Hi, I'd like you to start on a new product for our catalogue. Our customers are mid-sized packing plants and small factories. They buy our conveyors, but still push big cartons between them on hand trucks. They want a low driverless vehicle that follows the 50 mm magnetic tape on their floor, carries one carton on a powered roller deck and passes it sideways, left or right, onto our station conveyors. Those have their roller tops at 385 mm. A carton is 1,200 x 1,200 x 660 mm and weighs up to 500 kg, and handing it over shouldn't take more than 10 seconds. I expect to sell 200 vehicles a year.

Loaded, it should do at least 30 m/min on the level in either direction, climb 3 degree ramps and turn round in a 2.4 m aisle. Please stay within 1.45 m wide, 2.1 m long and 480 kg empty, because it goes out on a van with a 500 kg tail lift. It has to last an 8 hour shift with about half the trips empty, then charge overnight from the 24 V chargers that customers already own. The halls are dry but full of card dust. People walk in the same aisles and reach over the deck, so it has to stop for them as ISO 3691-4 asks, and it mustn't trap fingers.

I'd like it to cost us no more than 9,000 euros to build. The customers' own fitters will look after it with ordinary tools. We have the usual machine shop, sheet-metal and welding bays, a paint line and a few printers. Outside we can get castings, mouldings, forgings, extrusions, gears, springs, heat treatment, plating and circuit boards.

---

**What 500 kg on a low deck asks**

I set a mass budget of 370 kg. Adding up the pieces gives about 418 kg, still to be weighed, so I calculate with 918 kg laden. On a 3 degree ramp, with 0.02 for rolling, the pull is 918 x 9.81 x (0.052 + 0.02) = 650 N.

The station height fixes the roller tops at 385 mm. With 50.8 mm rollers and a floor plate 30 mm up, 287 mm is left between floor plate and deck for drives, batteries and electrics.

**Turning inside 2.4 m**

One steered drive wheel near one end and two fixed wheels 1.24 m behind it would be cheap. It turns about the middle of the fixed axle, and the far corner of even a 1.3 x 1.9 m vehicle then sweeps a 3.4 m circle. That fails.

I put two driven wheels on the middle line, 1,000 mm apart, and a swivel caster near each corner. The vehicle turns about its own centre and drives equally well both ways. At the full 1.45 x 2.1 m, square corners would still sweep 2.55 m. So I keep to 1.3 x 1.9 m and sweep the ends of the nose back by 14 degrees. The bumper's ends then sweep 2.12 m.

**Keeping the driven wheels on the floor**

At the foot of a 3 degree ramp, a rigidly mounted middle wheel would hang 620 x tan 1.5° = 16 mm in the air. The wheels therefore need springs, with 25 mm of travel each way.

A swinging arm is the simple answer. With a 150 mm arm pivoted at axle height, the rated pull of 613 N changes the wheel load by 613 x 75 / 150 = 307 N. In one direction of travel that is a quarter of the load lost. I use two vertical posts in the plane of each wheel instead.

Two springs of 10.07 N/mm, pressed 58 mm, and about 13.6 kg of drive module put 1,300 N on each wheel. Drooped by 16 mm, 980 N remains. At a friction of 0.6 the pair still pulls 1,175 N against the 650 N needed.

The pull acts at the floor, below the guides. Each post has two LM30UU ball bushings, centred 102 and 166 mm up. At the peak torque of 92 N m the lower one takes 0.5 x 1,227 x 166 / 64 = 1,590 N, against a static rating of 2,740 N. The posts are hardened bearing steel, 30 mm thick, and the guide blocks are milled aluminium.

**Torque at the wheels**

The ramp asks 650 / 2 x 0.075 = 24 N m per wheel. A 400 W servo motor with a 40:1 planetary gearbox gives 46 N m rated. At 445 degrees a second the 150 mm wheel runs 35 m/min.

The wheel sits on the gearbox shaft. At rest the front output bearing takes 1,300 x (1 + 45.5 / 45) = 2.6 kN. At full rise and peak pull the wheel brings √(1,800² + 1,227²) = 2.2 kN to the shaft, so I buy a gearbox made for wheel loads to 3 kN. The tread is polyurethane rubber cast onto a steel hub.

**One motor for eight rollers**

Eight rollers at 158.75 mm all lie under a 1,200 mm carton while it travels. Halving the pitch would add seven rollers, 46 kg and seven chains.

A motor in every roller would need eight motors and drivers. The cost aim decides for one 120 W gearmotor and short 08B chains from roller to roller. The pitch is 12.5 chain links, which makes every loop an even 38 links with no cranked link.

At a friction of 0.05 the load needs 500 x 9.81 x 0.05 x 0.0254 = 6.2 N m, and the motor gives 13. The carton moves at 0.2 m/s, so its 1,250 mm way off the deck takes 6.3 s.

**Holding the load on its way**

The roller motor has no brake. A steel blade on each side rises 45 mm above the rollers. A worm gearmotor lifts it by two chained cranks in half a turn, 1.5 s. At both ends the cranks stand on dead centre, so the blade can't push them back. Lifting 8.3 kg at a 25 mm crank takes 2 N m of the motor's 4.

**Stopping for people**

A scanner sits in each nose, with a sprung bumper tube below it. With 1.7 m/s² of braking and 50 ms of delay, the laden vehicle stops from 0.25 m/s in 31 mm. The switch trips about 2 mm into the stroke, so 40 mm is enough at docking speed on the level. Down a ramp it takes 41 mm, so any docking there must be slower. From full speed it needs about 130 mm on the level, and about 170 mm down a ramp, where 1.2 m/s² is left. A stroke that long would make the vehicle 2,160 mm long, over the limit. At full speed the scanner has to do the work.

Lids between the rollers and angles outside the end ones leave 3 mm to the tubes. Covers close off the chains.

**Energy in a drawer**

Two 12 V, 105 Ah lead batteries hold 2,520 Wh. Using 70 % gives 220 W for 8 hours, and I estimate a mean of 215 W. Lithium would be lighter, but it costs several times as much, and the mass limit doesn't force it.

The batteries, main fuse, isolator and charging socket ride in one drawer at the rear.

**Folded sheet for 200 a year**

Castings or pressings would need tools that 200 vehicles can't repay. The frame is laser-cut, folded and welded S235, mostly 3 mm thick. Its floor, end walls, side walls and cross beams weigh about 90 kg. In 6 mm they would add as much again and bring the vehicle to over 500 kg, past the limit. The covers are 0.9 to 1.9 mm DC01. Threads in sheet are clinch or weld nuts.

**Cables, building and service**

Power and signals pass the cross beams through 44 mm grommets. The sprung motors have slack arches. Each nose is wired to its own junction box on the bench and joins the vehicle by one trunk.

After painting come casters, drive modules, bumpers, stops and roller motor, then electrics, deck, covers, drawer and noses. To change a wheel, a fitter takes off a side panel, takes out the wheel's screw through the side wall, and only then jacks up the vehicle, as a drooping wheel hides its screw. The wheel drops out through the floor. Hexagon keys and a jack do for this; the other service jobs have still to be tried with ordinary tools.

**Check against the brief**

- **Load and height:** met on an even floor, 500 kg at 385 mm, with about 163 kg on each 300 kg caster. Missed on an uneven one, where two casters can be overloaded, as below.
- **Handover:** to be tested. It takes 9.3 s with the stop lowered before and raised after, either side, which leaves 0.7 s for the run-up and the sensors.
- **Speed:** met, 35 m/min both ways.
- **Ramp:** met for pull and travel. The post screws' heads hang 24.5 mm above the floor, which leaves about 8 mm over a crest.
- **Aisle:** met, 2.12 m. Swinging four loaded casters takes an estimated third of the grip, to be tested.
- **Size:** met, 1,308 mm over the side fittings and 1,900 mm long.
- **Mass:** met by estimate, 418 kg with the present batteries and casters, though 13 % over my own budget.
- **Shift:** to be tested with new batteries, missed with aged ones. 215 W against 220 W leaves almost no reserve. Aged to 80 %, the batteries give only 176 W, so larger ones, and a drawer to hold them, must be worked out before release.
- **Charging:** met on paper for chargers up to 25 A. Each vehicle comes with the socket's plug and its pilot contact, which the customer's fitter puts on the charger's lead. About 73 Ah at 25 A is 3 hours plus the slow finish.
- **Tape:** the sensors ride 30 mm above it, to be tested.
- **Dust:** to be tested. The bearings of drive wheels and rollers are sealed.
- **Fingers:** met at the chains and stops, where gaps are 4 mm or less. Missed at a moving carton, whose nip with the rollers remains. Before release, safety-rated sensors must watch every side from which a hand can reach the deck, tell it from the passing carton and stop the rollers in time, and how far the carton runs on without a brake has to be measured.
- **ISO 3691-4:** missed. The compact scanner has no safety rating, and the bumper alone covers only 0.25 m/s on the level. Rated scanners must go in before the vehicle runs at full speed among people. The recess in the nose is drawn round the compact one, 70 mm across, so the room, view and fields of a rated one have still to be worked out. Nothing yet watches the flanks, which swing out in a turn; they need rated sensors too.
- **Cost:** not costed. The price of parts and labour, with rated sensors, larger batteries and stronger casters, must be set against the 9,000 euros before release. Lead batteries, one roller motor and sheet without press tools keep the cost down.

Two more weak spots remain. If an uneven floor puts the load on two diagonal casters, each sees 326 kg against a rating of 300. Before release, all four must give way to casters, in boxes that let them swivel, rated for that and for what the rear battery and a ramp add, which is still to be worked out. And the rear nose must come off before the battery drawer slides out, which suits replacement but not daily swaps. The model still has the 105 Ah batteries and their drawer, the 300 kg casters with their present boxes and the compact scanners without a safety rating, and it lacks the safety-rated sensors around the deck and at the flanks, and the loose plug for the charger.

design.py (build123d, millimetres) builds the pieces and their assembly, and ends with product, the parts list, where each made piece names the folder of its shop programs. Part 1 of 4:

FILE: design.py
"""Tape-guided roller-deck AGV for 500 kg. The front is -y. The rear and the left side are the front and the right side, turned half round."""

from functools import cache
from itertools import pairwise
from math import cos, degrees, pi, radians, sin, tan

from build123d import *


# Stock sheet, and the inside radii of its bends
LID_T, PANEL_T, COVER_T, FRAME_T, PAD_T, PLATE_T = 0.91, 1.52, 1.9, 3.04, 6.35, 9.53
COVER_R, FRAME_R, PAD_R = 2, 3.5, 10
CLEARANCE = {3: 3.4, 4: 4.5, 5: 5.5, 6: 6.6, 8: 9, 10: 11, 12: 12.5, 16: 17, 22: 22.5}  # holes for screws and panel fittings
PITCH = {3: 0.5, 4: 0.7, 5: 0.8, 6: 1, 8: 1.25, 10: 1.5, 16: 2}  # ISO coarse threads
BEARINGS = {6200: (10, 16.4, 30, 9), 6202: (15, 21.4, 35, 11), 6205: (25, 33.5, 52, 15)}  # bore, inner ring, outside, width
LEAD_IN, TOOTH_BEVEL = 0.5, 1  # chamfers on bores, shaft ends and sprocket teeth
POST_TAP, BLOCK_TAP, AXLE_TAP, FLAG_TAP = (10, 21), (6, 12), (8, 16), (6, 11)  # blind threads: size and depth
CLINCH_HOLE, CLINCH_BODY = {4: 5.4, 5: 6.4, 6: 8.7}, {4: (7.9, 2), 5: (8.7, 2), 6: (11, 4)}  # self-clinching nuts give the sheets their threads
WELD_HOLE, WELD_NUT = {8: 10.5, 10: 12.5}, {8: (14, 6.5, 0.9), 10: (17, 8, 1.15)}  # DIN 929: the hole for its centring collar; across flats, height, collar
STUD_HOLE, STANDOFF_D, BOARD_HOLE_D, DOWEL, DOWEL_SEAT, DOWEL_SLIP = 4.0, 4.2, 3.2, (6, 16), 5.98, 6.03

# Body
HALF_WIDTH, GROUND_GAP, FRAME_TOP = 650, 30, 320
BULKHEAD_Y = 730  # half the frame's length
RAIL_DEPTH, RAIL_TOP = 50, 400
RAIL_LIP, RAIL_SCREW_X, RAIL_SCREW_Z, SEAM = 28, 615, 382, 0.5
PANEL_TOP, PANEL_RETURNS, PANEL_SCREW_Z = 322, (13.5, 27), (80, 265)
RAIL_Y = BULKHEAD_Y + RAIL_DEPTH

# Nose: a flat middle, two swept wings and a sloping hood
NOSE_REACH, FLAT_X, SWEEP, BLEND_R, SLOPE, FACE_FOOT = 120, 215, 14, 280, 45, 72
LAMP_X, LAMP_Z, LAMP_D, EYE_Z, EYE_SIZE = 480, 120, 40, 186, (30, 16)
RECESS_W, RECESS_TOP, RECESS_DEPTH = 110, 172, 73
SCANNER_D, SCANNER_H, SCANNER_TOP, SCANNER_SETBACK, SHELF_R = 70, 57, 130, 30, 36  # scanner and shelf stay behind the pressed bumper
STOP_BUTTON, SMALL_BUTTON, SOUNDER_AT, GRILLE_D = (455, -28), (420, -57), (-232, -87), 60  # on the hood: across, and up the slope from its top edge
HATCH_W, HATCH_L, HINGE_X, HINGE_Y, HINGE_SIZE, PULL_SIZE, PULL_SCREW_X = 368, 122, 105, -33.5, 40, (160, 76), 55
HINGE_T, HINGE_HOLES, HATCH_GAP, HATCH_OPEN, PULL_CUP = 4, (12, 12), 1, 151, (80, 36)
WELL_W, WELL_L, WELL_DEPTH, WELL_FLANGE = 330, 100, 26, 31  # panel under the hatch
SWITCH_X, RELEASE_X, SCREEN_X, SCREEN_BODY, SCREEN_SCREW_X = -115, -60, 60, (88, 64), 52
NOSE_RIB_X, NOSE_FLANGE, NOSE_PIN, NOSE_PIN_Z, SOUNDER_EARS = 350, 32, (6, 20), 270, 40  # the nose hangs on two self-clinching studs while it is screwed on
LUG, LUG_Z, NOSE_SCREW_Y, NOSE_SCREW_Z = (30, 42, 180), 200, 757, (140, 260)  # two screws through each cheek hold the nose
BRACE_Y, BRACE_Z, BRACE_H = 852, 138, 56  # carries the nose's junction box
NOSE_Y = RAIL_Y + NOSE_REACH
HATCH_Y = HINGE_Y - HATCH_GAP / 2 - HATCH_L / 2
WELL_Y = HATCH_Y - 5

# Bumper
BUMPER_D, BUMPER_Z, BUMPER_LEAD, BUMPER_END_X = 38.1, 51, 50, 636
BUMPER_WALL, BUMPER_TRAVEL, ROD_X, ROD_SEAT, ROD_L, FLAG_RISE = 3, 40, 300, 160, 200, 37  # the stroke stops the laden vehicle from its docking speed of 0.25 m/s
BUSH_BORE, BUSH_D, BUSH_FLANGE_D, BUSH_FLANGE_T, BUSH_L, BUSH_SPIGOT, BUSH_SCREW_R, BUSH_PLAY = 12, 22, 46, 6, 40, 11, 17, 0.08
BUMPER_SPRING = dict(wire=2, outer=20, active_coils=20, free_length=145, fitted_length=ROD_SEAT - BUSH_L - BUSH_SPIGOT)  # brings the overhung bumper home in dry bushes
BUMPER_Y = NOSE_Y + BUMPER_LEAD - BUMPER_D / 2
BUMPER_R = BLEND_R + BUMPER_Y - NOSE_Y
ROD_HOLE_D, CAP_L, CAP_BEVEL, APRON_BACK = 17, 5, 3, 35  # the holes in the tube clear the rods with only one rod pushed right in
PIVOT, PIVOT_BORE = (6, 40), 6.5  # ISO 8752 pins on which the tube can skew when it is hit at one end
PIVOT_AT = BUMPER_Y - (ROD_X - FLAT_X) * tan(radians(SWEEP)) - BULKHEAD_Y + BUSH_SPIGOT

# Welded frame
FLOOR_X, WALL_X, WALL_FLANGE, BULKHEAD_FLANGE, END_FLANGE = 620, 593, 30, 46, 35
BEAM_Y, BEAM_TOP, BEAM_FLANGE, RIB_Y, RIB_Z = 190, 284, 42, 480, (40, 305)
CASTER_X, CASTER_Y, CASTER_H, CASTER_WHEEL_D, CASTER_TRAIL, CASTER_WELL_D = 470, 620, 130, 100, 40, 190
CASTER_PLATE, CASTER_HOLES, CASTER_BOX_W, CASTER_BOX_L = (135, 110, 5), (105, 80), 200, 100  # EN 12532 size 3 top plate
CASTER_TREAD, CASTER_CROWN = 38, 3  # a crowned tread swivels easily under load
LANE_X, LANE_Z, UPPER_Z, GROMMET_D, GROMMET_X, GROMMET_Z = 280, 170, 230, 44, 245, (145, 200)  # cable ways
BAY_W, BAY_Z, BAY_LAP, BAY_SCREW_X, BAY_SCREW_Z = 366, (73, 292), (32, 12), 200, (100, 275)  # windows in the bulkheads, to the control gear and for the battery drawer
FLOOR_TOP = GROUND_GAP + FRAME_T
SKIN_X = HALF_WIDTH - PANEL_T
INNER_Y = BULKHEAD_Y - FRAME_T

# Drive modules
WHEEL_X, WHEEL_D, WHEEL_W, TREAD_T, HUB_BOSS_D, HUB_WEB = 500, 150, 50, 8, 40, 25
HUB_HOLES, HUB_HOLE_D, HUB_HOLE_R, CROWN = 6, 20, 42, 0.5
HUB_GROOVE, HUB_GROOVE_Z = (6, 2), 12  # two grooves in the rim key the tread against side loads
GEARBOX_D, GEARBOX_L, GEARBOX_PILOT, BOLT_CIRCLE, SHAFT_D, SHAFT_SHOULDER, SHAFT_L, RATIO = 80, 140, 60, 70, 20, 4, 40, 40  # size 80 planetary flange
OUTPUT_BEARING_Z = (-13, -58)  # set wide apart, for the overhung wheel
MOTOR_W, MOTOR_L, MOTOR_FLANGE_T, MOTOR_PILOT, MOTOR_SHAFT_D, BRAKE_L, ENCODER_L = 60, 100, 8, 50, 14, 35, 25  # 60 mm servo flange
WHEEL_KEY, SPROCKET_KEY = (6, 28, 3.5, 2.8), (5, 18, 3, 2.3)  # DIN 6885 A: width, length, depth in shaft and in hub
POST_Y, POST_D, POST_PLAY, POST_GUIDE_L, POST_L, POST_THREAD, TRAVEL = 120, 30, 0.04, 200, 270, 16, 25  # the foot or crest of a 3 degree ramp takes 16 of the travel
POST_RELIEF = (13, 4)
BLOCK_Z, BLOCK_H, BLOCK_W, BLOCK_L, BLOCK_HOLE_Y, BLOCK_SCREW_SPANS = 66, 96.5, 63.5, 62, 23, (24, 72)
BLOCK_LIP, BLOCK_NECK = 4, (52, 42)  # two bushings on each post take the wheel's pull and torque; the upper one stands in a neck inside the spring
LINEAR_D, LINEAR_L, LINEAR_FLOAT = 45, 64, 0.4  # LM30UU
CLIP, CLIP_GROOVE = (4.3, 1.75, 12), (47.5, 1.85)  # DIN 472 for a 45 bore: the ring's width, thickness and gap; the groove's diameter and width
FOOT_D, FOOT_RECESS, SEAT_D, SEAT_T, SEAT_SPIGOT, SEAT_PLAY, SEAT_GAP, NUT_H = 40, 4, 72, 4, (56, 6), 0.5, 2, 12
WHEEL_SPRING = dict(wire=6, outer=70, active_coils=5, free_length=145, fitted_length=87)  # 580 N as fitted, which with the module makes 1300 N on each wheel
BUFFER_D, BUFFER_H, BUFFER_STUD, BRIDGE_X, BRIDGE_SCREW_Y, WASHER_D = 40, 50, (8, 10), (440, 545), 214, 28
GEARBOX_X = WHEEL_X - SHAFT_L
AXLE_Z = WHEEL_D / 2
BLOCK_BACK = WHEEL_X - GEARBOX_X - PLATE_T
FOOT_H = BLOCK_Z - TRAVEL - FLOOR_TOP
BLOCK_TOP = BLOCK_H + BLOCK_NECK[1]
CLIP_Z = BLOCK_LIP + 2 * LINEAR_L + LINEAR_FLOAT
SEAT_Z = BLOCK_Z + BLOCK_H
NUT_Z = SEAT_Z + SEAT_T + WHEEL_SPRING["fitted_length"]

# Roller deck
CHAIN_PITCH, CHAIN_ROLLER, CHAIN_INSIDE, CHAIN_OUTSIDE, CHAIN_PLATE, TOOTH_W = 12.7, 8.51, 7.75, 14.5, 11.8, 7.2  # ISO 606 08B
ROLLERS, ROLLER_PITCH, ROLLER_D, ROLLER_TOP = 8, 12.5 * CHAIN_PITCH, 50.8, 385
ROLLER_WALL, ROLLER_TEETH, ROW_GAP, NECK_D, HUB_L, HEAD_L, HEAD_COLLAR = 2.3, 13, 20, 38, 22, 40, 5  # catalogue rollers
AXLE_D, AXLE_FLATS, AXLE_COLLAR_D, ROLLER_GAP = 15, (12, 8), 20, 13
CRADLE, CRADLE_TOP, CRADLE_PLAY, CRADLE_LEAD = (32, 32), 370, 0.4, 4  # each axle drops into two cradles, which carry it and keep it from turning
CHANNEL_FLANGES, DECK_SCREW_X, DECK_SCREW_Y = (44, 19), (200, 560), 762
GEARMOTOR_Y, GEARMOTOR_W, GEARMOTOR_L, GEARMOTOR_HOLES, GEARMOTOR_SHAFT, TENSION = 672, 90, 125, 73.5, (15, 42), 8  # 90 mm gearhead
MOTOR_HUB_D, MOTOR_HUB_L = 34, 20
PAN_X, PAN_FLANGE, PAN_SCREW_X, PAN_SCREW_Y, GUARD_X, GUARD_DEPTH, GUARD_FOOT = 625, 20, 575, (40, 360, 650), 632, 58, 324
LID_Y, LID_SCREW_Y, LID_PILLAR_H, LID_LEG, NIP_GAP, SIGHT_D = (-725, 669), 645, 40, 36, 3, 20  # lids fill the gaps between the rollers up to their axles
PAN_SLOT, PAN_SLOT_Y, NIP_FOOT = (80, 560), 345, 20
GUARD_GAP, SILL_FOOT, PAN_WING_X = 2.5, 12, 635  # no finger gets past rollers, stop plates or side panels to the chains
ROLLER_Z = ROLLER_TOP - ROLLER_D / 2
ROLLER_X = [(k - (ROLLERS - 1) / 2) * ROLLER_PITCH for k in range(ROLLERS)]
GAP_X = [(a + b) / 2 for a, b in pairwise(ROLLER_X)]
CHANNEL_Y = BULKHEAD_Y + COVER_T
ROLLER_END = CHANNEL_Y - ROLLER_GAP
CHAIN_ANGLE = 1.5 * 360 / ROLLER_TEETH  # rise of the motor's chain
GEARMOTOR_X, GEARMOTOR_Z = ROLLER_X[-1] - ROLLER_PITCH * cos(radians(CHAIN_ANGLE)), ROLLER_Z - ROLLER_PITCH * sin(radians(CHAIN_ANGLE))

# Load stops; depths are measured outward from the side wall
STOP_STROKE, STOP_TOP, STOP_HALF_L, STOP_H, STOP_DEPTH, STOP_LEG = 50, 380, 470, 115, 34, (270, 425)  # the blade is deep enough to leave no gap under it when raised
CRANK_Y, CRANK_Z, CRANK_TEETH, CRANK_HUB_D, CRANK_HUB_L, SLEEVE_D, SLEEVE_L = 25 * CHAIN_PITCH, 240, 20, 28, 10.5, 12, 18
GUIDE_Y, GUIDE_Z, GUIDE_D, GUIDE_NECK_D, GUIDE_NECK_L, SLOT_PLAY = 400, (140, 260), 20, 14, 7.2, 0.8  # with the stop raised, its guide slots stay under pan and side panel, out of a finger's reach
WORM_BOX, WORM_HOLES, WORM_MOTOR, SHAFT_FLAT, IDLER_HEAD = (60, 80, 42), (28, 40), (40, 85), 1, (19, 4)
KEY_HOLE_D = 10  # at dead centre a key reaches the stop motor's screws through the crank sprocket
LIMIT_Y, LIMIT_Z, SWITCH_L, SWITCH_GAP, SLEEVE_BORE = 250, 245, 60, 2, 6.2
TRIP, SETTING, TAB_H = 1.5, 4, 22  # an edge trips each limit switch this far before dead centre; the slots that set switches, motor and channels
STOP_FOOT = GUIDE_Z[0] - CRANK_Z - STOP_STROKE - 20
GUIDE_SHOULDER = STOP_DEPTH - 0.4  # side play of the stop plate
GUIDE_L = GUIDE_SHOULDER + GUIDE_NECK_L
CRANK_R = STOP_STROKE / 2
LIMIT_RISE, SWITCH_RISE = STOP_DEPTH - SWITCH_GAP, BUSH_SPIGOT - FRAME_T - SWITCH_GAP
CRANK_DEPTH = BUSH_SPIGOT - FRAME_T + 0.5  # end float of the idler
FLAT_L = CRANK_HUB_L + TOOTH_W - 1
CRANK_FACE = CRANK_DEPTH + CRANK_HUB_L + TOOTH_W

# Battery drawer; it slides out over the rear bumper
BATTERY, BATTERY_Y, POLE_AT, POLE, POLE_STEP = (175, 394, 190), 460, (60, 165), (16, 20), (55, 22)  # EN 50342-2 size L6
LINER_T, LINER_H = 3, 20  # foam takes up the batteries' tolerance
TRAY_Z, TRAY_H, TIE_L, ANCHOR, BAR_SIZE = 74, 30, 205, (13, 24), (40, 16)
RUNNER_X, RUNNER_Y, RUNNER_GUIDE, RUNNER_PLAY = 140, 245, 20, 1
ISOLATOR_AT, REAR_RELEASE_AT, SOCKET_AT, CONNECTOR_AT, FUSE_AT, HAND_HOLE, HAND_HOLE_Z = (-100, 250), (-35, 250), (60, 250), (-125, 155), (80, 165), (90, 30), 115  # on its front
SOCKET_D, SOCKET_L, SOCKET_SCREW_X, CONNECTOR, CONNECTOR_SCREW_Y, STUD_X = 30, 28, 24, (60, 36, 45), 26, 12
TRAY_X, TRAY_Y = BATTERY[0] + LINER_T + FRAME_T, BATTERY[1] / 2 + LINER_T + FRAME_T
TIE_Y = TRAY_Y + ANCHOR[0] / 2
BATTERY_TOP = TRAY_Z + FRAME_T + BATTERY[2]

# Electrics
PLATE_SIZE, PLATE_Y, PILLAR_H, PILLAR_GRID = (660, 410), -455, 12, (310, 370)
DIN_Y, DIN_X, DIN_L, DIN_W, DIN_H, DIN_T = -575, -30, 500, 35, 7.5, 1  # EN 60715 top-hat rail
DIN_UNITS = {"left end": (-268, 12, 45, 35), "strip": (-187, 150, 56, 45), "fuses": (-88, 36, 70, 55), "converter": (-42, 40, 110, 100), "safety": (30, 90, 100, 112),
             "precharge": (92, 24, 80, 70), "relays": (128, 36, 80, 70), "roller driver": (175, 45, 100, 95), "right end": (203.5, 12, 45, 35)}  # x, width, depth, height
BOARD, BOARD_AT, BOARD_HOLES, STANDOFF_H = (160, 100, 1.6), (-170, -380), (150, 90), 12
BOARD_PLUGS = {"supply": (-55, -42), "inputs": (-10, -42), "outputs": (45, -42), "drives": (-50, 42), "host": (-15, 42), "deck": (35, 42)}
CONTACTOR, CONTACTOR_AT, BUS, BUS_AT = (50, 80, 75), ((270, -400), (170, -400)), (90, 70, 40), (40, -370)
DRIVER, DRIVER_Y, BRAKE_RELAY, FUSE_BOX, EAR, EAR_T = (150, 97, 34), 115, (90, 60, 34), (44, 100, 35), 14, 3
NOSE_BOX, NOSE_BOX_X, SIDE_BOX, SIDE_BOX_AT, PORT_PITCH, PORT_L = (56, 245, 25), 203, (44, 165, 28), (-455, 215), 25, 8  # a finger fits between the M12 plugs
TAPE_SENSOR, TAPE_Y, TAG_READER, TAG_Y, SENSOR_SHELF = (200, 25, 30), 808, (80, 45, 30), 765, (280, 95, 27)
TAPE_SCREW_X, TAG_SCREW_X, SHELF_SCREW_AT, SCANNER_HOLES = 45, 25, (125, 43), (22, 14)
PHOTOCELL_Y, LINK_AT, BARREL_L = 400, (-590, 215), 42
EDGE_CELL_AT = (618, -560)  # between the load's edge and the stop plate: clear only when the load is home or gone
TERMINAL_H, PLUG_H, MOTOR_PLUG_H = 6, 10, 16
DRIVER_TERMINALS = {"supply": (-50, -25), "motor": (50, -28), "brake": (50, 0), "encoder": (50, 28), "bus in": (-50, 25), "bus out": (-10, 0), "safe off": (15, -28), "safe off out": (15, 28)}
BRAKE_TERMINALS = {"right driver": (30, 18), "right brake": (32, -12), "left driver": (-30, -18), "left brake": (-32, 12), "coil": (12, -16), "release": (-12, -16)}
CONTACTOR_TERMINALS = {"in": (0, 26), "out": (0, -26), "coil": (-14, 0), "mirror": (14, 0), "tap": (14, 26)}
FUSE_TERMINALS = {"in": (-10, -32), "out": (-10, 32), "charger": (10, -32), "charge": (10, 32)}
BUS_TERMINALS = {"plus": (32, -22), "minus": (32, 22), "right": (8, 22), "left": (-16, 22), "rollers": (8, -22), "stops": (-12, -22), "logic": (-32, -22), "precharge": (32, 0)}
MOTOR_PLUGS = {"motor": 15 - MOTOR_L, "brake": -MOTOR_L - BRAKE_L / 2, "encoder": -MOTOR_L - BRAKE_L - ENCODER_L / 2}
PLATE_TOP = FLOOR_TOP + PILLAR_H + COVER_T

# The load
CARTON, CARTON_WALL = (1200, 1200, 660), 7

SIDES = (-1, 1)
UP, DOWN, RIGHT, LEFT, FRONT, BACK = (0, 0, 1), (0, 0, -1), (1, 0, 0), (-1, 0, 0), (0, -1, 0), (0, 1, 0)
ON_FOOT, FROM_TOP = (Align.CENTER, Align.CENTER, Align.MIN), (Align.CENTER, Align.CENTER, Align.MAX)


def facing(at, way):
    """A place with its z axis along way; its x axis is the vehicle's x, or its y where way lies along x."""
    return Location(Plane(origin=at, z_dir=way, x_dir=(0, way[0], 0) if abs(way[0]) == 1 else RIGHT))


def grid(across, along):
    return [(a * across / 2, b * along / 2) for a in SIDES for b in SIDES]


def wing_y(x, inset=0):
    """Where the nose's wing, or a surface inset behind it, lies at x."""
    return -NOSE_Y + (abs(x) - FLAT_X) * tan(radians(SWEEP)) + inset / cos(radians(SWEEP))


def on_wing(side, x, z):
    return Pos(side * x, wing_y(x), z) * Rot(0, 0, side * SWEEP) * Rot(90, 0, 0)


def pitch_radius(teeth):
    return CHAIN_PITCH / 2 / sin(pi / teeth)


def tip_radius(teeth):
    return round(pitch_radius(teeth) + 0.28 * CHAIN_ROLLER, 1)


# Where the pieces of the front and of the right side lie
HALVES = (Location(), Rot(0, 0, 180))
TURN_OVER = Rot(180, 0, 0)
FLOOR = Pos(0, 0, GROUND_GAP)
BULKHEAD = Pos(0, -BULKHEAD_Y, FLOOR_TOP)
WALL = Pos(WALL_X, 0, FLOOR_TOP)
BEAM = Pos(0, -BEAM_Y, FLOOR_TOP)
PANEL_RIBS = [Pos(WALL_X, side * RIB_Y, sum(RIB_Z) / 2) * Rot(90 - 90 * side, 0, 0) for side in SIDES]
CASTERS = [Pos(side * CASTER_X, -CASTER_Y, 0) for side in SIDES]
CASTER_SPOTS = [(half * place).position for half in HALVES for place in CASTERS]
CASTER_BOX_ENDS = [place * facing((0, CASTER_BOX_L + FRAME_T, FLOOR_TOP), FRONT) for place in CASTERS]
CASTER_AXLE = facing((0, CASTER_TRAIL, CASTER_WHEEL_D / 2), RIGHT)
GEARMOTOR = facing((GEARMOTOR_X, GEARMOTOR_Y, GEARMOTOR_Z), BACK) * Rot(0, 0, 180)
NOSE = Pos(0, -BULKHEAD_Y, 0)
NOSE_RIBS = [Pos(side * NOSE_RIB_X - FRAME_T / 2, -BULKHEAD_Y, 0) for side in SIDES]
NOSE_LUGS = [Pos(side * (HALF_WIDTH - COVER_T), -BULKHEAD_Y, LUG_Z) * Rot(0, 90 - 90 * side, 0) for side in SIDES]
NOSE_PINS = [place * facing((NOSE_FLANGE / 2 + FRAME_T, 0, NOSE_PIN_Z), FRONT) for place in NOSE_RIBS]
BRACE = facing((0, -BRACE_Y, BRACE_Z), FRONT)
BAY = facing((0, -BULKHEAD_Y, 0), FRONT)
HOOD = Pos(0, -RAIL_Y, FRAME_TOP) * Rot(SLOPE, 0, 0)
HATCH = HOOD * Pos(0, HATCH_Y)
WELL = HOOD * Pos(0, WELL_Y, COVER_T - WELL_DEPTH)
LEDGES = [HOOD * Pos(side * (WELL_W + WELL_FLANGE) / 2, WELL_Y, -COVER_T) for side in SIDES]
HINGES = [HOOD * Pos(side * HINGE_X, HINGE_Y) for side in SIDES]
RECESS = Pos(0, RECESS_DEPTH - NOSE_Y, FACE_FOOT)
SCANNER = Pos(0, SCANNER_SETBACK - NOSE_Y, SCANNER_TOP)
SHELF = Pos(0, -BULKHEAD_Y, GROUND_GAP + TAPE_SENSOR[2])
RAIL = Pos(0, -RAIL_Y, FRAME_TOP + SEAM)
CHANNEL = Pos(0, -CHANNEL_Y, FRAME_TOP)
CRADLES = [facing((x, PAD_T - CHANNEL_Y, ROLLER_Z), FRONT) for x in ROLLER_X]
SIDE_PANEL = Pos(HALF_WIDTH, 0, GROUND_GAP)
PAN = Pos(0, 0, FRAME_TOP)
LID_PILLARS = [PAN * Pos(x, -LID_SCREW_Y, PANEL_T) for x in GAP_X]
LIDS = [PAN * Pos(x, 0, PANEL_T + LID_PILLAR_H) for x in GAP_X]
NIP_GUARDS = [PAN * Pos(0, sum(LID_Y) / 2, PANEL_T) * half for half in HALVES]
GUARD = Pos(0, BULKHEAD_Y, RAIL_TOP)
SILL = Pos(0, BULKHEAD_Y - GUARD_DEPTH - SEAM, FRAME_TOP + PANEL_T)
BUMPER = Pos(0, -BUMPER_Y, BUMPER_Z)
BUMPER_BUSHES = [facing((side * ROD_X, -BULKHEAD_Y, BUMPER_Z), FRONT) for side in SIDES]
RODS = [place * Pos(0, 0, -BUSH_SPIGOT) for place in BUMPER_BUSHES]
PIVOTS = [place * facing((0, 0, PIVOT_AT), BACK) for place in RODS]
BUMPER_ENDS = [BUMPER * Pos(side * BUMPER_END_X, wing_y(BUMPER_END_X) + NOSE_Y) * Rot(0, 0, side * SWEEP) * Rot(0, side * 90, 0) for side in SIDES]
MODULE = facing((GEARBOX_X, 0, AXLE_Z), RIGHT)
MOTOR = MODULE * Pos(0, 0, -GEARBOX_L)
CLAMP_SCREW = facing((11, 4, 16 - GEARBOX_L), BACK)
WHEEL = MODULE * Pos(0, 0, SHAFT_L)
WHEEL_KEY_SEAT = Pos(SHAFT_D / 2 - WHEEL_KEY[2], 0, (SHAFT_L + SHAFT_SHOULDER) / 2)
SPROCKET_KEY_SEAT = Pos(GEARMOTOR_SHAFT[0] / 2 - SPROCKET_KEY[2], 0, MOTOR_HUB_L / 2)
POSTS = [Pos(WHEEL_X, side * POST_Y, 0) for side in SIDES]
BLOCKS = [place * Pos(0, 0, BLOCK_Z) for place in POSTS]
BRIDGE = Pos(sum(BRIDGE_X) / 2, 0, BEAM_TOP)
BUFFER = Pos(GEARBOX_X + PLATE_T / 2, 0, BEAM_TOP)
STOP = facing((WALL_X, 0, CRANK_Z), RIGHT)
CRANKS = [STOP * Pos(side * CRANK_Y, 0, CRANK_DEPTH) for side in SIDES]
CRANK_PINS = [STOP * Pos(side * CRANK_Y, -CRANK_R, CRANK_FACE) for side in SIDES]
WORM = STOP * Pos(-CRANK_Y, 0, -FRAME_T)
IDLER_BUSH = STOP * Pos(CRANK_Y, 0, -FRAME_T) * TURN_OVER
GUIDES = [facing((WALL_X, side * GUIDE_Y, z), RIGHT) for side in SIDES for z in GUIDE_Z]
ROLLER_AXES = [facing((x, 0, ROLLER_Z), BACK) * Rot(0, 0, 180 * (k % 2 == 0)) for k, x in enumerate(ROLLER_X)]
ROW_Y = [ROLLER_END - TOOTH_W / 2, ROLLER_END - TOOTH_W / 2 - ROW_GAP]
MOTOR_CHAIN_TURN = Rot(0, 0, 180 - CHAIN_ANGLE)
MOTOR_SPROCKET = GEARMOTOR * MOTOR_CHAIN_TURN * Pos(0, 0, ROW_Y[1] - TOOTH_W / 2 - GEARMOTOR_Y)
MOTOR_CHAIN = MOTOR_SPROCKET * Pos(ROLLER_PITCH / 2, 0, TOOTH_W / 2)
TRAY = Pos(0, BATTERY_Y, TRAY_Z)
TRAY_STOP = TRAY * facing((0, TRAY_Y, FRAME_T), FRONT)
RUNNERS = [Pos(0, (RUNNER_Y + INNER_Y) / 2, FLOOR_TOP) * half for half in HALVES]
BATTERIES = [TRAY * Pos(0, 0, FRAME_T) * half * Pos(BATTERY[0] / 2, 0) for half in HALVES]
PLATE = Pos(0, PLATE_Y, PLATE_TOP)
DIN_RAIL = Pos(DIN_X, DIN_Y, PLATE_TOP)
BOARD_PLACE = Pos(*BOARD_AT, PLATE_TOP - COVER_T + STANDOFF_H)
DRIVER_PLACE = Pos(0, DRIVER_Y, FLOOR_TOP)
BRAKE_RELAY_PLACE = Pos(0, 0, FLOOR_TOP)
DRAWER = HALVES[1] * BAY
FUSE_PLACE = DRAWER * Pos(*FUSE_AT) * TURN_OVER
CONTACTORS = [Pos(*at, PLATE_TOP) for at in CONTACTOR_AT]
BUS_PLACE = Pos(*BUS_AT, PLATE_TOP)
NOSE_BOX_PLACE = BRACE * Pos(NOSE_BOX_X, 0) * TURN_OVER * Rot(0, 0, -90)
SIDE_BOX_PLACE = facing((WALL_X - FRAME_T, *SIDE_BOX_AT), LEFT)
GROMMETS = [facing((x, FRAME_T / 2 - BEAM_Y, z), FRONT) for x, z in [(0, LANE_Z), *[(side * LANE_X, z) for side in SIDES for z in (LANE_Z, UPPER_Z)]]]
NOSE_GROMMETS = [BAY * Pos(side * GROMMET_X, z, -FRAME_T / 2) for side, z in ((-1, GROMMET_Z[0]), (1, GROMMET_Z[0]), (-1, GROMMET_Z[1]))]

# Fittings in panels: the place is on the panel's outer face, but on the inner face for the sounder and the bumper switches
LAMPS = [on_wing(side, LAMP_X, LAMP_Z) for side in SIDES]
EYES = [on_wing(side, LAMP_X, EYE_Z) for side in SIDES]
STOP_BUTTONS = [HOOD * Pos(side * STOP_BUTTON[0], STOP_BUTTON[1]) for side in SIDES]
SMALL_BUTTONS = [HOOD * Pos(side * SMALL_BUTTON[0], SMALL_BUTTON[1]) for side in SIDES]
SOUNDER = HOOD * Pos(*SOUNDER_AT, -COVER_T)
WELL_SWITCH, WELL_RELEASE, WELL_UNIT = (WELL * Pos(x, 0) for x in (SWITCH_X, RELEASE_X, SCREEN_X))
ISOLATOR, REAR_RELEASE, SOCKET, CONNECTOR_PLACE = (DRAWER * Pos(*at, FRAME_T) for at in (ISOLATOR_AT, REAR_RELEASE_AT, SOCKET_AT, CONNECTOR_AT))
PHOTOCELLS = [PAN * Pos(*at, PANEL_T) for at in ((GAP_X[-1], -PHOTOCELL_Y), EDGE_CELL_AT)]
LINK = facing((HALF_WIDTH, *LINK_AT), RIGHT)
BUMPER_SWITCHES = [facing((side * ROD_X, -INNER_Y, BUMPER_Z + FLAG_RISE), BACK) for side in SIDES]
LIMIT_SWITCHES = [STOP * Pos(-GUIDE_Y, STOP_FOOT + TRIP), STOP * Pos(-LIMIT_Y, LIMIT_Z - CRANK_Z)]  # down, up

# Screws: the place is under the head
CASTER_SCREWS = [place * facing((*at, CASTER_H - CASTER_PLATE[2]), DOWN) for place in CASTERS for at in grid(*CASTER_HOLES)]
DECK_SCREWS = [Pos(side * x, -DECK_SCREW_Y, FRAME_TOP + FRAME_T) for side in SIDES for x in DECK_SCREW_X]
BRIDGE_SCREWS = [BRIDGE * Pos(*at, PLATE_T) for at in grid(BRIDGE_X[1] - BRIDGE_X[0] - 30, 2 * BRIDGE_SCREW_Y)]
CHEEK_SCREWS = [facing((side * HALF_WIDTH, -NOSE_SCREW_Y, z), (side, 0, 0)) for side in SIDES for z in NOSE_SCREW_Z]
BAY_SCREWS = [BAY * Pos(side * BAY_SCREW_X, z) for side in SIDES for z in BAY_SCREW_Z]
RAIL_SCREWS = [facing((side * RAIL_SCREW_X, -BULKHEAD_Y, RAIL_SCREW_Z), BACK) for side in SIDES]
PANEL_SCREWS = [facing((HALF_WIDTH, side * y, z), RIGHT) for side in SIDES for y in (RIB_Y + END_FLANGE - 14, BULKHEAD_Y - END_FLANGE + 14) for z in PANEL_SCREW_Z]
PAN_SCREWS = [Pos(side * PAN_SCREW_X, -y, FRAME_TOP + PANEL_T) for side in SIDES for y in PAN_SCREW_Y]
AXLE_SCREWS = [facing((x, -CHANNEL_Y - FRAME_T, ROLLER_Z), FRONT) for x in ROLLER_X]
BUSH_SCREWS = [place * Pos(side * BUSH_SCREW_R, 0, BUSH_FLANGE_T) for place in (*BUMPER_BUSHES, IDLER_BUSH) for side in SIDES]
POST_SCREWS = [place * facing((0, 0, GROUND_GAP), DOWN) for place in POSTS]
BOLT_SQUARE = grid(BOLT_CIRCLE * cos(pi / 4), BOLT_CIRCLE * cos(pi / 4))
GEARBOX_SCREWS = [MODULE * Pos(*at, PLATE_T) for at in BOLT_SQUARE]
MOTOR_SCREWS = [MOTOR * Pos(*at, -MOTOR_FLANGE_T) * TURN_OVER for at in BOLT_SQUARE]
BLOCK_TAPS = [facing((-BLOCK_BACK, y, BLOCK_H / 2 + z), LEFT) for span in BLOCK_SCREW_SPANS for y, z in grid(2 * BLOCK_HOLE_Y, span)]
BLOCK_PINS = [facing((-BLOCK_BACK, side * BLOCK_HOLE_Y, BLOCK_H / 2), LEFT) for side in SIDES]
BLOCK_SCREW_PLACES = [block * tap * Pos(0, 0, PLATE_T) for block in BLOCKS for tap in BLOCK_TAPS]
DOWELS = [block * pin for block in BLOCKS for pin in BLOCK_PINS]
WORM_SCREWS = [WORM * Pos(*at, FRAME_T) for at in grid(*WORM_HOLES)]
GEARMOTOR_SCREWS = [GEARMOTOR * Pos(*at, PAD_T) for at in grid(GEARMOTOR_HOLES, GEARMOTOR_HOLES)]
LEAF_SCREWS = [place * Pos(side * HINGE_HOLES[0], HINGE_HOLES[1], HINGE_T) for place in HINGES for side in SIDES]
FLAP_SCREWS = [place * Pos(side * HINGE_HOLES[0], -HINGE_HOLES[1], HINGE_T) for place in HINGES for side in SIDES]
PULL_SCREWS = [HATCH * Pos(side * PULL_SCREW_X, 0, EAR_T) for side in SIDES]
SOUNDER_STUDS = [SOUNDER * Pos(0, side * SOUNDER_EARS, COVER_T) * TURN_OVER for side in SIDES]
SCREEN_SCREWS = [WELL_UNIT * Pos(side * SCREEN_SCREW_X, 0, EAR_T) for side in SIDES]
SOCKET_SCREWS = [SOCKET * Pos(side * SOCKET_SCREW_X, 0, EAR_T) for side in SIDES]
CONNECTOR_SCREWS = [CONNECTOR_PLACE * Pos(0, side * CONNECTOR_SCREW_Y, EAR_T) for side in SIDES]
SCANNER_SCREWS = [SCANNER * Pos(side * SCANNER_HOLES[0], SCANNER_HOLES[1], FRAME_T) for side in SIDES]
BRACKET_SCREWS = [RECESS * facing((side * SCANNER_HOLES[0], -FRAME_T, SCANNER_TOP + 24 - FACE_FOOT), FRONT) for side in SIDES]
SHELF_SCREWS = [BAY * Pos(side * SHELF_SCREW_AT[0], SHELF_SCREW_AT[1], FRAME_T) for side in SIDES]
TAPE_SCREWS = [SHELF * Pos(side * TAPE_SCREW_X, BULKHEAD_Y - TAPE_Y, FRAME_T) for side in SIDES]
TAG_SCREWS = [SHELF * Pos(side * TAG_SCREW_X, BULKHEAD_Y - TAG_Y, FRAME_T) for side in SIDES]
SIDE_BOX_SCREWS = [SIDE_BOX_PLACE * Pos(0, side * (SIDE_BOX[1] / 2 - 15), -FRAME_T) * TURN_OVER for side in SIDES]
PILLARS = [Pos(x * PILLAR_GRID[0], PLATE_Y + side * PILLAR_GRID[1] / 2, FLOOR_TOP) for x in (-1, 0, 1) for side in SIDES]
DIN_SCREWS = [Pos(DIN_X + k * (DIN_L / 2 - 15), DIN_Y, PLATE_TOP + DIN_T) for k in (-1, 0, 1)]
BOARD_SCREWS = [BOARD_PLACE * Pos(*at, BOARD[2]) for at in grid(*BOARD_HOLES)]
MOTOR_SET_SCREW = facing((MOTOR_HUB_D / 2, 0, (TOOTH_W + MOTOR_HUB_L) / 2), RIGHT)
CRANK_SET_SCREW = facing((0, CRANK_HUB_D / 2, CRANK_HUB_L / 2), BACK)
TIES = [TRAY * Pos(0, side * TIE_Y, TRAY_H - ANCHOR[1]) for side in SIDES]


def ear_screws(place, size):
    """The two screws through the ears of a boxed unit."""
    return [place * Pos(0, side * (size[1] + EAR) / 2, EAR_T) for side in SIDES]


DRIVER_SCREWS, FUSE_SCREWS = ear_screws(DRIVER_PLACE, DRIVER), ear_screws(FUSE_PLACE, FUSE_BOX)
BRAKE_RELAY_SCREWS, NOSE_BOX_SCREWS = ear_screws(BRAKE_RELAY_PLACE, BRAKE_RELAY), ear_screws(NOSE_BOX_PLACE, NOSE_BOX)
SWITCHGEAR_SCREWS = [*ear_screws(CONTACTORS[0], CONTACTOR), *ear_screws(CONTACTORS[1], CONTACTOR), *ear_screws(BUS_PLACE, BUS)]


def twice(places):
    return [half * place for half in HALVES for place in places]


BULKHEAD_PANEL_SCREWS = [place for place in twice(PANEL_SCREWS) if place.position.Y < END_FLANGE - BULKHEAD_Y]
WALL_PAN_SCREWS = [place for place in twice(PAN_SCREWS) if place.position.X > 0]


def folded(line, t, radius, plane):
    """Section of a folded sheet that lies to the left of line; radius is the inside radius of all bends, or a list with one for each."""
    points = [Vector(p) for p in line]
    ways = [(b - a).normalized() for a, b in pairwise(points)]
    lefts = [Vector(-way.Y, way.X) for way in ways]
    shifts = [lefts[0], *((a + b) / (1 + a.dot(b)) for a, b in pairwise(lefts)), lefts[-1]]
    others = [p + shift * t for p, shift in zip(points, shifts)]
    radii = radius if isinstance(radius, list) else [radius] * len(line)
    with BuildSketch() as strip:
        Polygon(*points, *others[::-1], align=None)
        for k, r in zip(range(1, len(line) - 1), radii):
            inner, outer = (others[k], points[k]) if ways[k - 1].cross(ways[k]).Z > 0 else (points[k], others[k])
            fillet(strip.vertices().sort_by_distance(inner)[0], r)
            fillet(strip.vertices().sort_by_distance(outer)[0], r + t)
    return plane * strip.sketch


def section(*corners):
    """Half section of a round piece through (radius, z); a third number chamfers that corner."""
    with BuildSketch() as half:
        Polygon(*[c[:2] for c in corners], align=None)
        for c in corners:
            if len(c) > 2:
                chamfer(half.vertices().sort_by_distance((*c[:2], 0))[0], c[2])
    return Plane.XZ * half.sketch


def holes(places, d, own=Location(), reach=14):
    """Through holes in line with places; own is where the piece lies among them."""
    with Locations(*[own.inverse() * place for place in places]):
        Hole(d / 2, reach)


def slots(places, d, travel, own, turn=0):
    """Through slots along the x axis of places, or turned from it."""
    with BuildSketch() as slot:
        SlotCenterToCenter(travel, d, rotation=turn)
    for place in places:
        extrude(own.inverse() * place * slot.sketch, 14, both=True, mode=Mode.SUBTRACT)


def blind(places, d, depth):
    with Locations(*places):
        Cylinder(d / 2, depth, align=FROM_TOP, mode=Mode.SUBTRACT)


def tap_drill(d, depth):
    """Diameter and depth of the drilling for a blind thread."""
    return round(d - PITCH[d] + 0.01, 1), depth + 3 * PITCH[d]


def tapped(places, d, depth):
    blind(places, d, depth)
    blind(places, *tap_drill(d, depth))


def tooth_gap(teeth):
    """One ISO 606 tooth gap, on the +x axis: the roller's seat between two flanks that run out past the tips."""
    seat, flank, half_angle = 0.51 * CHAIN_ROLLER, 0.15 * CHAIN_ROLLER * (teeth + 2), radians(65 - 45 / teeth)
    centre = Vector(pitch_radius(teeth), 0)
    with BuildLine() as gap:
        root = CenterArc(centre, seat, 180 - degrees(half_angle), 2 * degrees(half_angle))
        JernArc(root @ 1, root % 1, flank, -degrees(6 / flank))
        JernArc(root @ 0, -(root % 0), flank, degrees(6 / flank))
    return Wire(gap.edges())


def tooth_gaps(teeth):
    gap = tooth_gap(teeth)
    with BuildSketch() as gaps:
        with PolarLocations(0, teeth):
            add(Face(Wire([*gap.edges(), Edge.make_line(gap @ 1, gap @ 0)])))
    return gaps.sketch


def keyway(key, shaft_d, length):
    """Keyway through a hub, on its +x side."""
    Box(shaft_d / 2 + key[3], key[0], 2 * length, align=(Align.MIN, Align.CENTER, Align.CENTER), mode=Mode.SUBTRACT)


# ---- Skin


def face_line(inset):
    """The right half of the nose's plan, inset behind its outer surface: where the blend starts, its middle, its end, and the wing's end."""
    centre = Vector(FLAT_X - BLEND_R * tan(radians(SWEEP / 2)), BLEND_R - NOSE_Y)
    blend = [centre + Vector(0, inset - BLEND_R).rotate(Axis.Z, angle) for angle in (0, SWEEP / 2, SWEEP)]
    end = HALF_WIDTH - COVER_T - COVER_R
    return [*blend, Vector(end, wing_y(end, inset))]


def under_hood(y):
    """Height of the hood's underside at y."""
    return FRAME_TOP + (y + RAIL_Y) * tan(radians(SLOPE)) - COVER_T / cos(radians(SLOPE))


def hood_edge(points, close):
    """Outline through the points of face_line and their mirror images, shut by the corners in close."""
    with BuildSketch() as outline:
        with BuildLine():
            Line((0, points[0][1]), points[0])
            ThreePointArc(*points[:3])
            Polyline(*points[2:], *close)
            mirror(about=Plane.YZ)
        make_face()
    return outline.sketch


def make_nose_face():
    top, corner_y = FRAME_TOP - COVER_T * cos(radians(SLOPE)), wing_y(HALF_WIDTH) + BULKHEAD_Y
    right = [(FLAT_X, BULKHEAD_Y - NOSE_Y), (HALF_WIDTH, corner_y), (HALF_WIDTH, 0)]
    radii = [BLEND_R - COVER_T, COVER_R]
    eave = [(p.X, under_hood(p.Y)) for p in face_line(COVER_T)]
    cheek_y = corner_y + COVER_T + COVER_R
    with BuildPart() as face:
        extrude(folded([(-x, y) for x, y in right[::-1]] + right, COVER_T, radii[::-1] + radii, Plane.XY.offset(GROUND_GAP)), top - GROUND_GAP)
        beyond = HALF_WIDTH + 5
        extrude(Plane.XZ.offset(-cheek_y) * hood_edge(eave, [(beyond, eave[-1][1]), (beyond, RAIL_TOP), (0, RAIL_TOP)]), NOSE_REACH, dir=FRONT, mode=Mode.SUBTRACT)
        with BuildSketch(Plane.YZ):
            Polygon((cheek_y, eave[-1][1]), (COVER_T - RAIL_DEPTH, top), (cheek_y, top), align=None)
            with Locations((COVER_T - RAIL_DEPTH, FACE_FOOT)):  # the bumper runs back under the face
                Rectangle(2 * NOSE_REACH, FACE_FOOT, align=Align.MAX)
        extrude(amount=beyond, both=True, mode=Mode.SUBTRACT)
        with Locations((0, BULKHEAD_Y - NOSE_Y, RECESS_TOP)):
            Box(RECESS_W, 10, RECESS_TOP, align=FROM_TOP, mode=Mode.SUBTRACT)
        holes(LAMPS, CLEARANCE[22], NOSE)
        holes(EYES, CLEARANCE[12], NOSE)
        holes(CHEEK_SCREWS, CLEARANCE[6] + 0.4, NOSE)
    return face.part


def make_hood():
    eave = [(p.X, (p.Y + RAIL_Y) / cos(radians(SLOPE)) - COVER_T * tan(radians(SLOPE)) + 0.1) for p in face_line(COVER_T)]
    edge = HALF_WIDTH - COVER_T
    with BuildPart() as hood:
        extrude(hood_edge(eave, [(edge, eave[-1][1] + 2 * COVER_R), (edge, 0), (0, 0)]), COVER_T, dir=DOWN)
        with BuildSketch():
            with Locations((0, HATCH_Y)):
                RectangleRounded(HATCH_W + 2 * HATCH_GAP, HATCH_L + 2 * HATCH_GAP, 8 + HATCH_GAP)
            for x in range(-24, 25, 8):  # grille of the sounder
                with Locations((SOUNDER_AT[0] + x, SOUNDER_AT[1])):
                    SlotOverall(round((GRILLE_D**2 - 4 * x**2) ** 0.5), 2, rotation=90)
        extrude(amount=-COVER_T, mode=Mode.SUBTRACT)
        holes(STOP_BUTTONS + SMALL_BUTTONS, CLEARANCE[22], HOOD)
        holes(LEAF_SCREWS, CLINCH_HOLE[4], HOOD)
        holes(SOUNDER_STUDS, STUD_HOLE, HOOD)
    return hood.part


def make_hatch():
    with BuildPart() as hatch:
        with BuildSketch():
            RectangleRounded(HATCH_W, HATCH_L, 8)
            SlotOverall(PULL_CUP[0] + 1, PULL_CUP[1] + 1, mode=Mode.SUBTRACT)
        extrude(amount=-COVER_T)
        holes(FLAP_SCREWS + PULL_SCREWS, CLINCH_HOLE[4], HATCH)
    return hatch.part


def make_control_panel():
    """Sunken panel under the front hatch; its flanges are the ledges on which the hatch lies."""
    x, top = WELL_W / 2, WELL_DEPTH - 2 * COVER_T
    with BuildPart() as panel:
        extrude(folded([(x + WELL_FLANGE, top), (x, top), (x, 0), (-x, 0), (-x, top), (-x - WELL_FLANGE, top)], COVER_T, COVER_R, Plane.XZ), WELL_L / 2, both=True)
        with Locations((SCREEN_X, 0)):
            Box(SCREEN_BODY[0] + 1, SCREEN_BODY[1] + 1, 2 * COVER_T, mode=Mode.SUBTRACT)
        holes([WELL_SWITCH, WELL_RELEASE], CLEARANCE[22], WELL)
        holes(SCREEN_SCREWS, CLINCH_HOLE[4], WELL)
    return panel.part


def make_hatch_ledge():
    """The rear hatch lies on two of these, and opens onto the battery drawer's front"""
    with BuildPart() as ledge:
        with BuildSketch():
            RectangleRounded(WELL_FLANGE, WELL_L, 3)
        extrude(amount=-COVER_T)
    return ledge.part


def make_scanner_box():
    x, height, front, bend = RECESS_W / 2, RECESS_TOP - FACE_FOOT, COVER_T - RECESS_DEPTH, COVER_R + 1
    with BuildPart() as box:
        extrude(folded([(-x, front), (-x, 0), (x, 0), (x, front)], COVER_T, COVER_R, Plane.XY), height - bend - 1)
        extrude(folded([(front, height), (0, height), (0, 0)], COVER_T, COVER_R, Plane.YZ), x - bend, both=True)
        holes(BRACKET_SCREWS, CLINCH_HOLE[5], RECESS)
        holes([facing((0, 0, SCANNER_TOP - SCANNER_H / 2 - FACE_FOOT), BACK)], 20)  # for the scanner's plug
    return box.part


def make_scanner_bracket():
    back = RECESS_DEPTH - SCANNER_SETBACK
    with BuildPart() as bracket:
        extrude(folded([(0, 0), (back, 0), (back, RECESS_TOP - SCANNER_TOP - 6)], FRAME_T, FRAME_R, Plane.YZ), SHELF_R, both=True)
        Cylinder(SHELF_R, FRAME_T, arc_size=180, rotation=(0, 0, 180), align=(Align.CENTER, Align.MIN, Align.MIN))
        holes(BRACKET_SCREWS, CLEARANCE[5], SCANNER)
        holes(SCANNER_SCREWS, CLEARANCE[4], SCANNER)
    return bracket.part

def make_nose_rib():
    front = wing_y(NOSE_RIB_X + FRAME_T / 2, COVER_T)
    top, foot = FRAME_TOP - 8, FACE_FOOT + 6
    eave, ridge = (front + BULKHEAD_Y, under_hood(front)), (top - under_hood(-BULKHEAD_Y), top)
    with BuildPart() as rib:
        extrude(folded([(NOSE_FLANGE, 0), (0, 0), (0, eave[0])], FRAME_T, FRAME_R, Plane.XY.offset(foot)), top - foot)
        with BuildSketch(Plane.YZ) as cuts:
            Polygon((-18, foot + 20), (-18, top - 16), (ridge[0] + 6, top - 16), (eave[0] + 22, eave[1]), (eave[0] + 22, foot + 20), align=None)  # cable way
            fillet(cuts.vertices(), 8)
            Polygon(eave, ridge, (eave[0], top), align=None)
        extrude(amount=FRAME_T, mode=Mode.SUBTRACT)
        slots(NOSE_PINS[:1], NOSE_PIN[0] + 0.5, SETTING / 2, NOSE_RIBS[0])
    return rib.part


def make_nose_brace():
    """Runs from the scanner box to a rib"""
    start, end = RECESS_W / 2 + COVER_T, NOSE_RIB_X - FRAME_T / 2
    with BuildPart() as brace:
        with Locations(((start + end) / 2, 0)):
            Box(end - start, BRACE_H, FRAME_T, align=ON_FOOT)
        holes(NOSE_BOX_SCREWS, CLINCH_HOLE[4], BRACE)
    return brace.part


def make_rail():
    height, bend = RAIL_TOP - FRAME_TOP - SEAM, COVER_T + COVER_R + SEAM
    with BuildPart() as rail:
        extrude(folded([(RAIL_DEPTH, height - RAIL_LIP), (RAIL_DEPTH, height), (0, height), (0, 0)], COVER_T, COVER_R, Plane.YZ), HALF_WIDTH - bend, both=True)
        extrude(folded([(-HALF_WIDTH, RAIL_DEPTH), (-HALF_WIDTH, 0), (HALF_WIDTH, 0), (HALF_WIDTH, RAIL_DEPTH)], COVER_T, COVER_R, Plane.XY), height - bend)
        holes(RAIL_SCREWS, CLEARANCE[6], RAIL)
    return rail.part


def make_side_panel():
    height = PANEL_TOP - GROUND_GAP
    with BuildPart() as panel:
        extrude(folded([(-PANEL_RETURNS[1], 0), (0, 0), (0, height), (-PANEL_RETURNS[0], height)], PANEL_T, COVER_R, Plane.XZ), BULKHEAD_Y - 2 * SEAM, both=True)
        holes(PANEL_SCREWS, CLEARANCE[5] + 1, SIDE_PANEL)
        holes([LINK], CLEARANCE[22], SIDE_PANEL)
    return panel.part


def make_front_pan(chain_way=False):
    """Black cover under the rollers."""
    near, far, inset = -2, 2 - INNER_Y, PANEL_T + COVER_R + 2
    flange_x = WALL_X - WALL_FLANGE - 5
    with BuildPart() as pan:
        extrude(folded([(near, -PAN_FLANGE), (near, PANEL_T), (far, PANEL_T), (far, -PAN_FLANGE)], PANEL_T, COVER_R, Plane.YZ), flange_x, both=True)
        with Locations((0, (near + far) / 2)):
            Box(2 * PAN_X, near - far - 2 * inset, PANEL_T, align=ON_FOOT)
        with Locations((0, far + inset)):
            Box(2 * PAN_WING_X, -far - inset - STOP_HALF_L - GUARD_GAP, PANEL_T, align=(Align.CENTER, Align.MIN, Align.MIN))
        with Locations(*[(side * (PAN_X + WALL_X - WALL_FLANGE) / 2, near) for side in SIDES]):  # two tabs shut the joint of the pans over the stop chains
            Box(PAN_X - WALL_X + WALL_FLANGE, inset, PANEL_T, align=(Align.CENTER, Align.MAX, Align.MIN))
        if chain_way:
            with Locations((-GEARMOTOR_X, -GEARMOTOR_Y - 8, 0)):
                Box(WALL_X - GEARMOTOR_X, GUARD_DEPTH, 4 * PAN_FLANGE, align=(Align.MAX, Align.MAX, Align.CENTER), mode=Mode.SUBTRACT)
        with BuildSketch():  # under the lids
            with Locations(*[(x, -PAN_SLOT_Y) for x in GAP_X[1:-1]]):
                RectangleRounded(*PAN_SLOT, 20)
        extrude(amount=PANEL_T, mode=Mode.SUBTRACT)
        holes(LID_PILLARS, CLINCH_HOLE[5], PAN)
        holes(PAN_SCREWS, CLEARANCE[5] + 1, PAN)
        holes(PHOTOCELLS, CLEARANCE[22], PAN)
    return pan.part


def make_rear_pan():
    return make_front_pan(chain_way=True)


def make_service_lid(sights=False):
    """Fills the gap between two rollers, so that they draw no finger in; two screws free it"""
    x = (ROLLER_PITCH - ROLLER_D) / 2 - NIP_GAP - LID_T
    with BuildPart() as lid:
        extrude(folded([(-x, -LID_LEG), (-x, 0), (x, 0), (x, -LID_LEG)], LID_T, COVER_R, Plane.XZ.offset(-LID_Y[1])), LID_Y[1] - LID_Y[0], dir=FRONT)
        holes([Pos(0, side * LID_SCREW_Y) for side in SIDES], CLEARANCE[5])
        if sights:
            holes([Pos(0, side * PHOTOCELL_Y) for side in SIDES], SIGHT_D)
    return lid.part


def make_outer_lid():
    """A load photocell looks up through it"""
    return make_service_lid(sights=True)


def make_nip_guard():
    """Shuts the outer side of an end roller; it has the holes for either side of the deck"""
    x = ROLLER_X[-1] + ROLLER_D / 2 + NIP_GAP + PANEL_T
    with BuildPart() as guard:
        extrude(folded([(x - NIP_FOOT, 0), (x, 0), (x, LID_PILLAR_H)], PANEL_T, COVER_R, Plane.XZ), (LID_Y[1] - LID_Y[0]) / 2, both=True)
        for place in NIP_GUARDS:
            holes(twice(PAN_SCREWS), CLEARANCE[5] + 1, place)
    return guard.part


def make_chain_guard():
    foot, bend = GUARD_FOOT - RAIL_TOP, PANEL_T + COVER_R + SEAM
    with BuildPart() as guard:
        extrude(folded([(0, -RAIL_LIP), (0, 0), (-GUARD_DEPTH, 0), (-GUARD_DEPTH, foot)], PANEL_T, COVER_R, Plane.YZ), GUARD_X - bend, both=True)
        extrude(folded([(GUARD_X, foot), (GUARD_X, 0), (-GUARD_X, 0), (-GUARD_X, foot)], PANEL_T, COVER_R, Plane.XZ.offset(bend)), GUARD_DEPTH - 2 * bend, dir=FRONT)
        with BuildSketch(Plane.XZ.offset(GUARD_DEPTH)):
            with Locations(*[(x, ROLLER_Z - RAIL_TOP - ROLLER_D / 2) for x in ROLLER_X]):
                SlotCenterToCenter(ROLLER_D, ROLLER_D + 2 * GUARD_GAP, rotation=90)
        extrude(amount=-PANEL_T, mode=Mode.SUBTRACT)
        screws = [HALVES[1] * place for place in RAIL_SCREWS]
        holes(screws, CLEARANCE[6], GUARD)
        holes([place * Pos(0, 0, GUARD_DEPTH) for place in screws], 11, GUARD)  # the screws go in through these
    return guard.part


def make_guard_sill():
    """Shuts the chain guard under the rollers"""
    axle = ROLLER_Z - SILL.position.Z
    with BuildPart() as sill:
        extrude(folded([(-PANEL_T, axle - 8), (-PANEL_T, 0), (SILL_FOOT, 0)], PANEL_T, COVER_R, Plane.YZ), PAN_X, both=True)
        holes([facing((x, 0, axle), BACK) for x in ROLLER_X], ROLLER_D + 2 * GUARD_GAP)
    return sill.part


# ---- Bumper


def rod_hole_run():
    """How far along the wing, from the tube's end, the rod passes through the tube's near wall."""
    return (BUMPER_END_X - ROD_X) / cos(radians(SWEEP)) - (BUMPER_D - BUMPER_WALL) / 2 * tan(radians(SWEEP))


def make_bumper_tube():
    end = (BUMPER.inverse() * BUMPER_ENDS[1]).position
    with BuildPart() as tube:
        with BuildLine() as path:
            FilletPolyline((-end.X, end.Y), (-FLAT_X, 0), (FLAT_X, 0), (end.X, end.Y), radius=BUMPER_R)
        with BuildSketch(Plane(BUMPER.inverse() * BUMPER_ENDS[0])):
            Circle(BUMPER_D / 2)
            Circle(BUMPER_D / 2 - BUMPER_WALL, mode=Mode.SUBTRACT)
        sweep(path=path.line)
        holes([place * Pos(0, BUMPER_D / 2, -rod_hole_run()) * Rot(90, 0, 0) for place in BUMPER_ENDS], ROD_HOLE_D, BUMPER, reach=6)
        holes(PIVOTS, PIVOT[0], BUMPER, reach=BUMPER_D)
    return tube.part


def make_bumper_apron():
    """Level with the tube's crown, it runs back under the face and keeps toes out of the gap."""
    centre = Vector(FLAT_X - BUMPER_R * tan(radians(SWEEP / 2)), BUMPER_R)
    end = (BUMPER.inverse() * BUMPER_ENDS[1]).position
    with BuildPart() as apron:
        with BuildSketch(Plane.XY.offset(BUMPER_D / 2)):
            with BuildLine():
                ends = []
                for back in ((COVER_T * (BUMPER_D - COVER_T)) ** 0.5, APRON_BACK):
                    blend = [centre + Vector(0, back - BUMPER_R).rotate(Axis.Z, angle) for angle in (0, SWEEP / 2, SWEEP)]
                    ends.append(end + Vector(-CAP_L, back).rotate(Axis.Z, SWEEP))
                    Line((0, back), blend[0])
                    ThreePointArc(*blend)
                    Line(blend[2], ends[-1])
                Line(*ends)
                mirror(about=Plane.YZ)
            make_face()
        extrude(amount=COVER_T, dir=DOWN)
    return apron.part


def make_bumper_cap():
    spigot = BUMPER_D / 2 - BUMPER_WALL - 0.2
    with BuildPart() as cap:
        revolve(section((0, -CAP_L), (spigot, -CAP_L, 1), (spigot, 0), (BUMPER_D / 2, 0), (BUMPER_D / 2, CAP_L, CAP_BEVEL), (0, CAP_L)), Axis.Z)
    return cap.part


def make_bumper_rod():
    shank, shoulder = (BUSH_BORE - BUSH_PLAY) / 2, BUSH_SPIGOT + BUSH_L + BUMPER_TRAVEL
    guide, collar = BUMPER_SPRING["outer"] / 2 - BUMPER_SPRING["wire"] - 0.5, BUMPER_SPRING["outer"] / 2 + 0.5
    with BuildPart() as rod:
        revolve(section((0, 0), (shank, 0, LEAD_IN), (shank, shoulder), (guide, shoulder), (guide, ROD_SEAT), (collar, ROD_SEAT), (collar, ROD_SEAT + 4, LEAD_IN),
                        (BUSH_BORE / 2, ROD_SEAT + 4), (BUSH_BORE / 2, ROD_L, LEAD_IN), (0, ROD_L)), Axis.Z)
        tapped([TURN_OVER], *FLAG_TAP)
        holes(PIVOTS[:1], PIVOT_BORE, RODS[0])
    return rod.part


def make_flag():
    """Stops the rod's way out, and is seen by the bumper's switch."""
    with BuildPart() as flag:
        with BuildSketch():
            with Locations((0, FLAG_RISE / 2)):
                SlotCenterToCenter(FLAG_RISE, BUSH_D + 2, rotation=90)
            Circle(CLEARANCE[6] / 2, mode=Mode.SUBTRACT)
        extrude(amount=-FRAME_T)
    return flag.part


def make_flange_bush():
    bore, body, flange = BUSH_BORE / 2, BUSH_D / 2, BUSH_FLANGE_D / 2
    with BuildPart() as bush:
        revolve(section((bore, -BUSH_SPIGOT, LEAD_IN), (body, -BUSH_SPIGOT, LEAD_IN), (body, 0), (flange, 0, LEAD_IN), (flange, BUSH_FLANGE_T, LEAD_IN),
                        (body, BUSH_FLANGE_T), (body, BUSH_L, LEAD_IN), (bore, BUSH_L, LEAD_IN)), Axis.Z)
        holes([Pos(side * BUSH_SCREW_R, 0) for side in SIDES], CLEARANCE[5])
    return bush.part


def coil(spring):
    with BuildPart() as tube:
        Cylinder(spring["outer"] / 2, spring["fitted_length"], align=ON_FOOT)
        Hole(spring["outer"] / 2 - spring["wire"])
    return tube.part


def make_bumper_spring():
    return coil(BUMPER_SPRING)
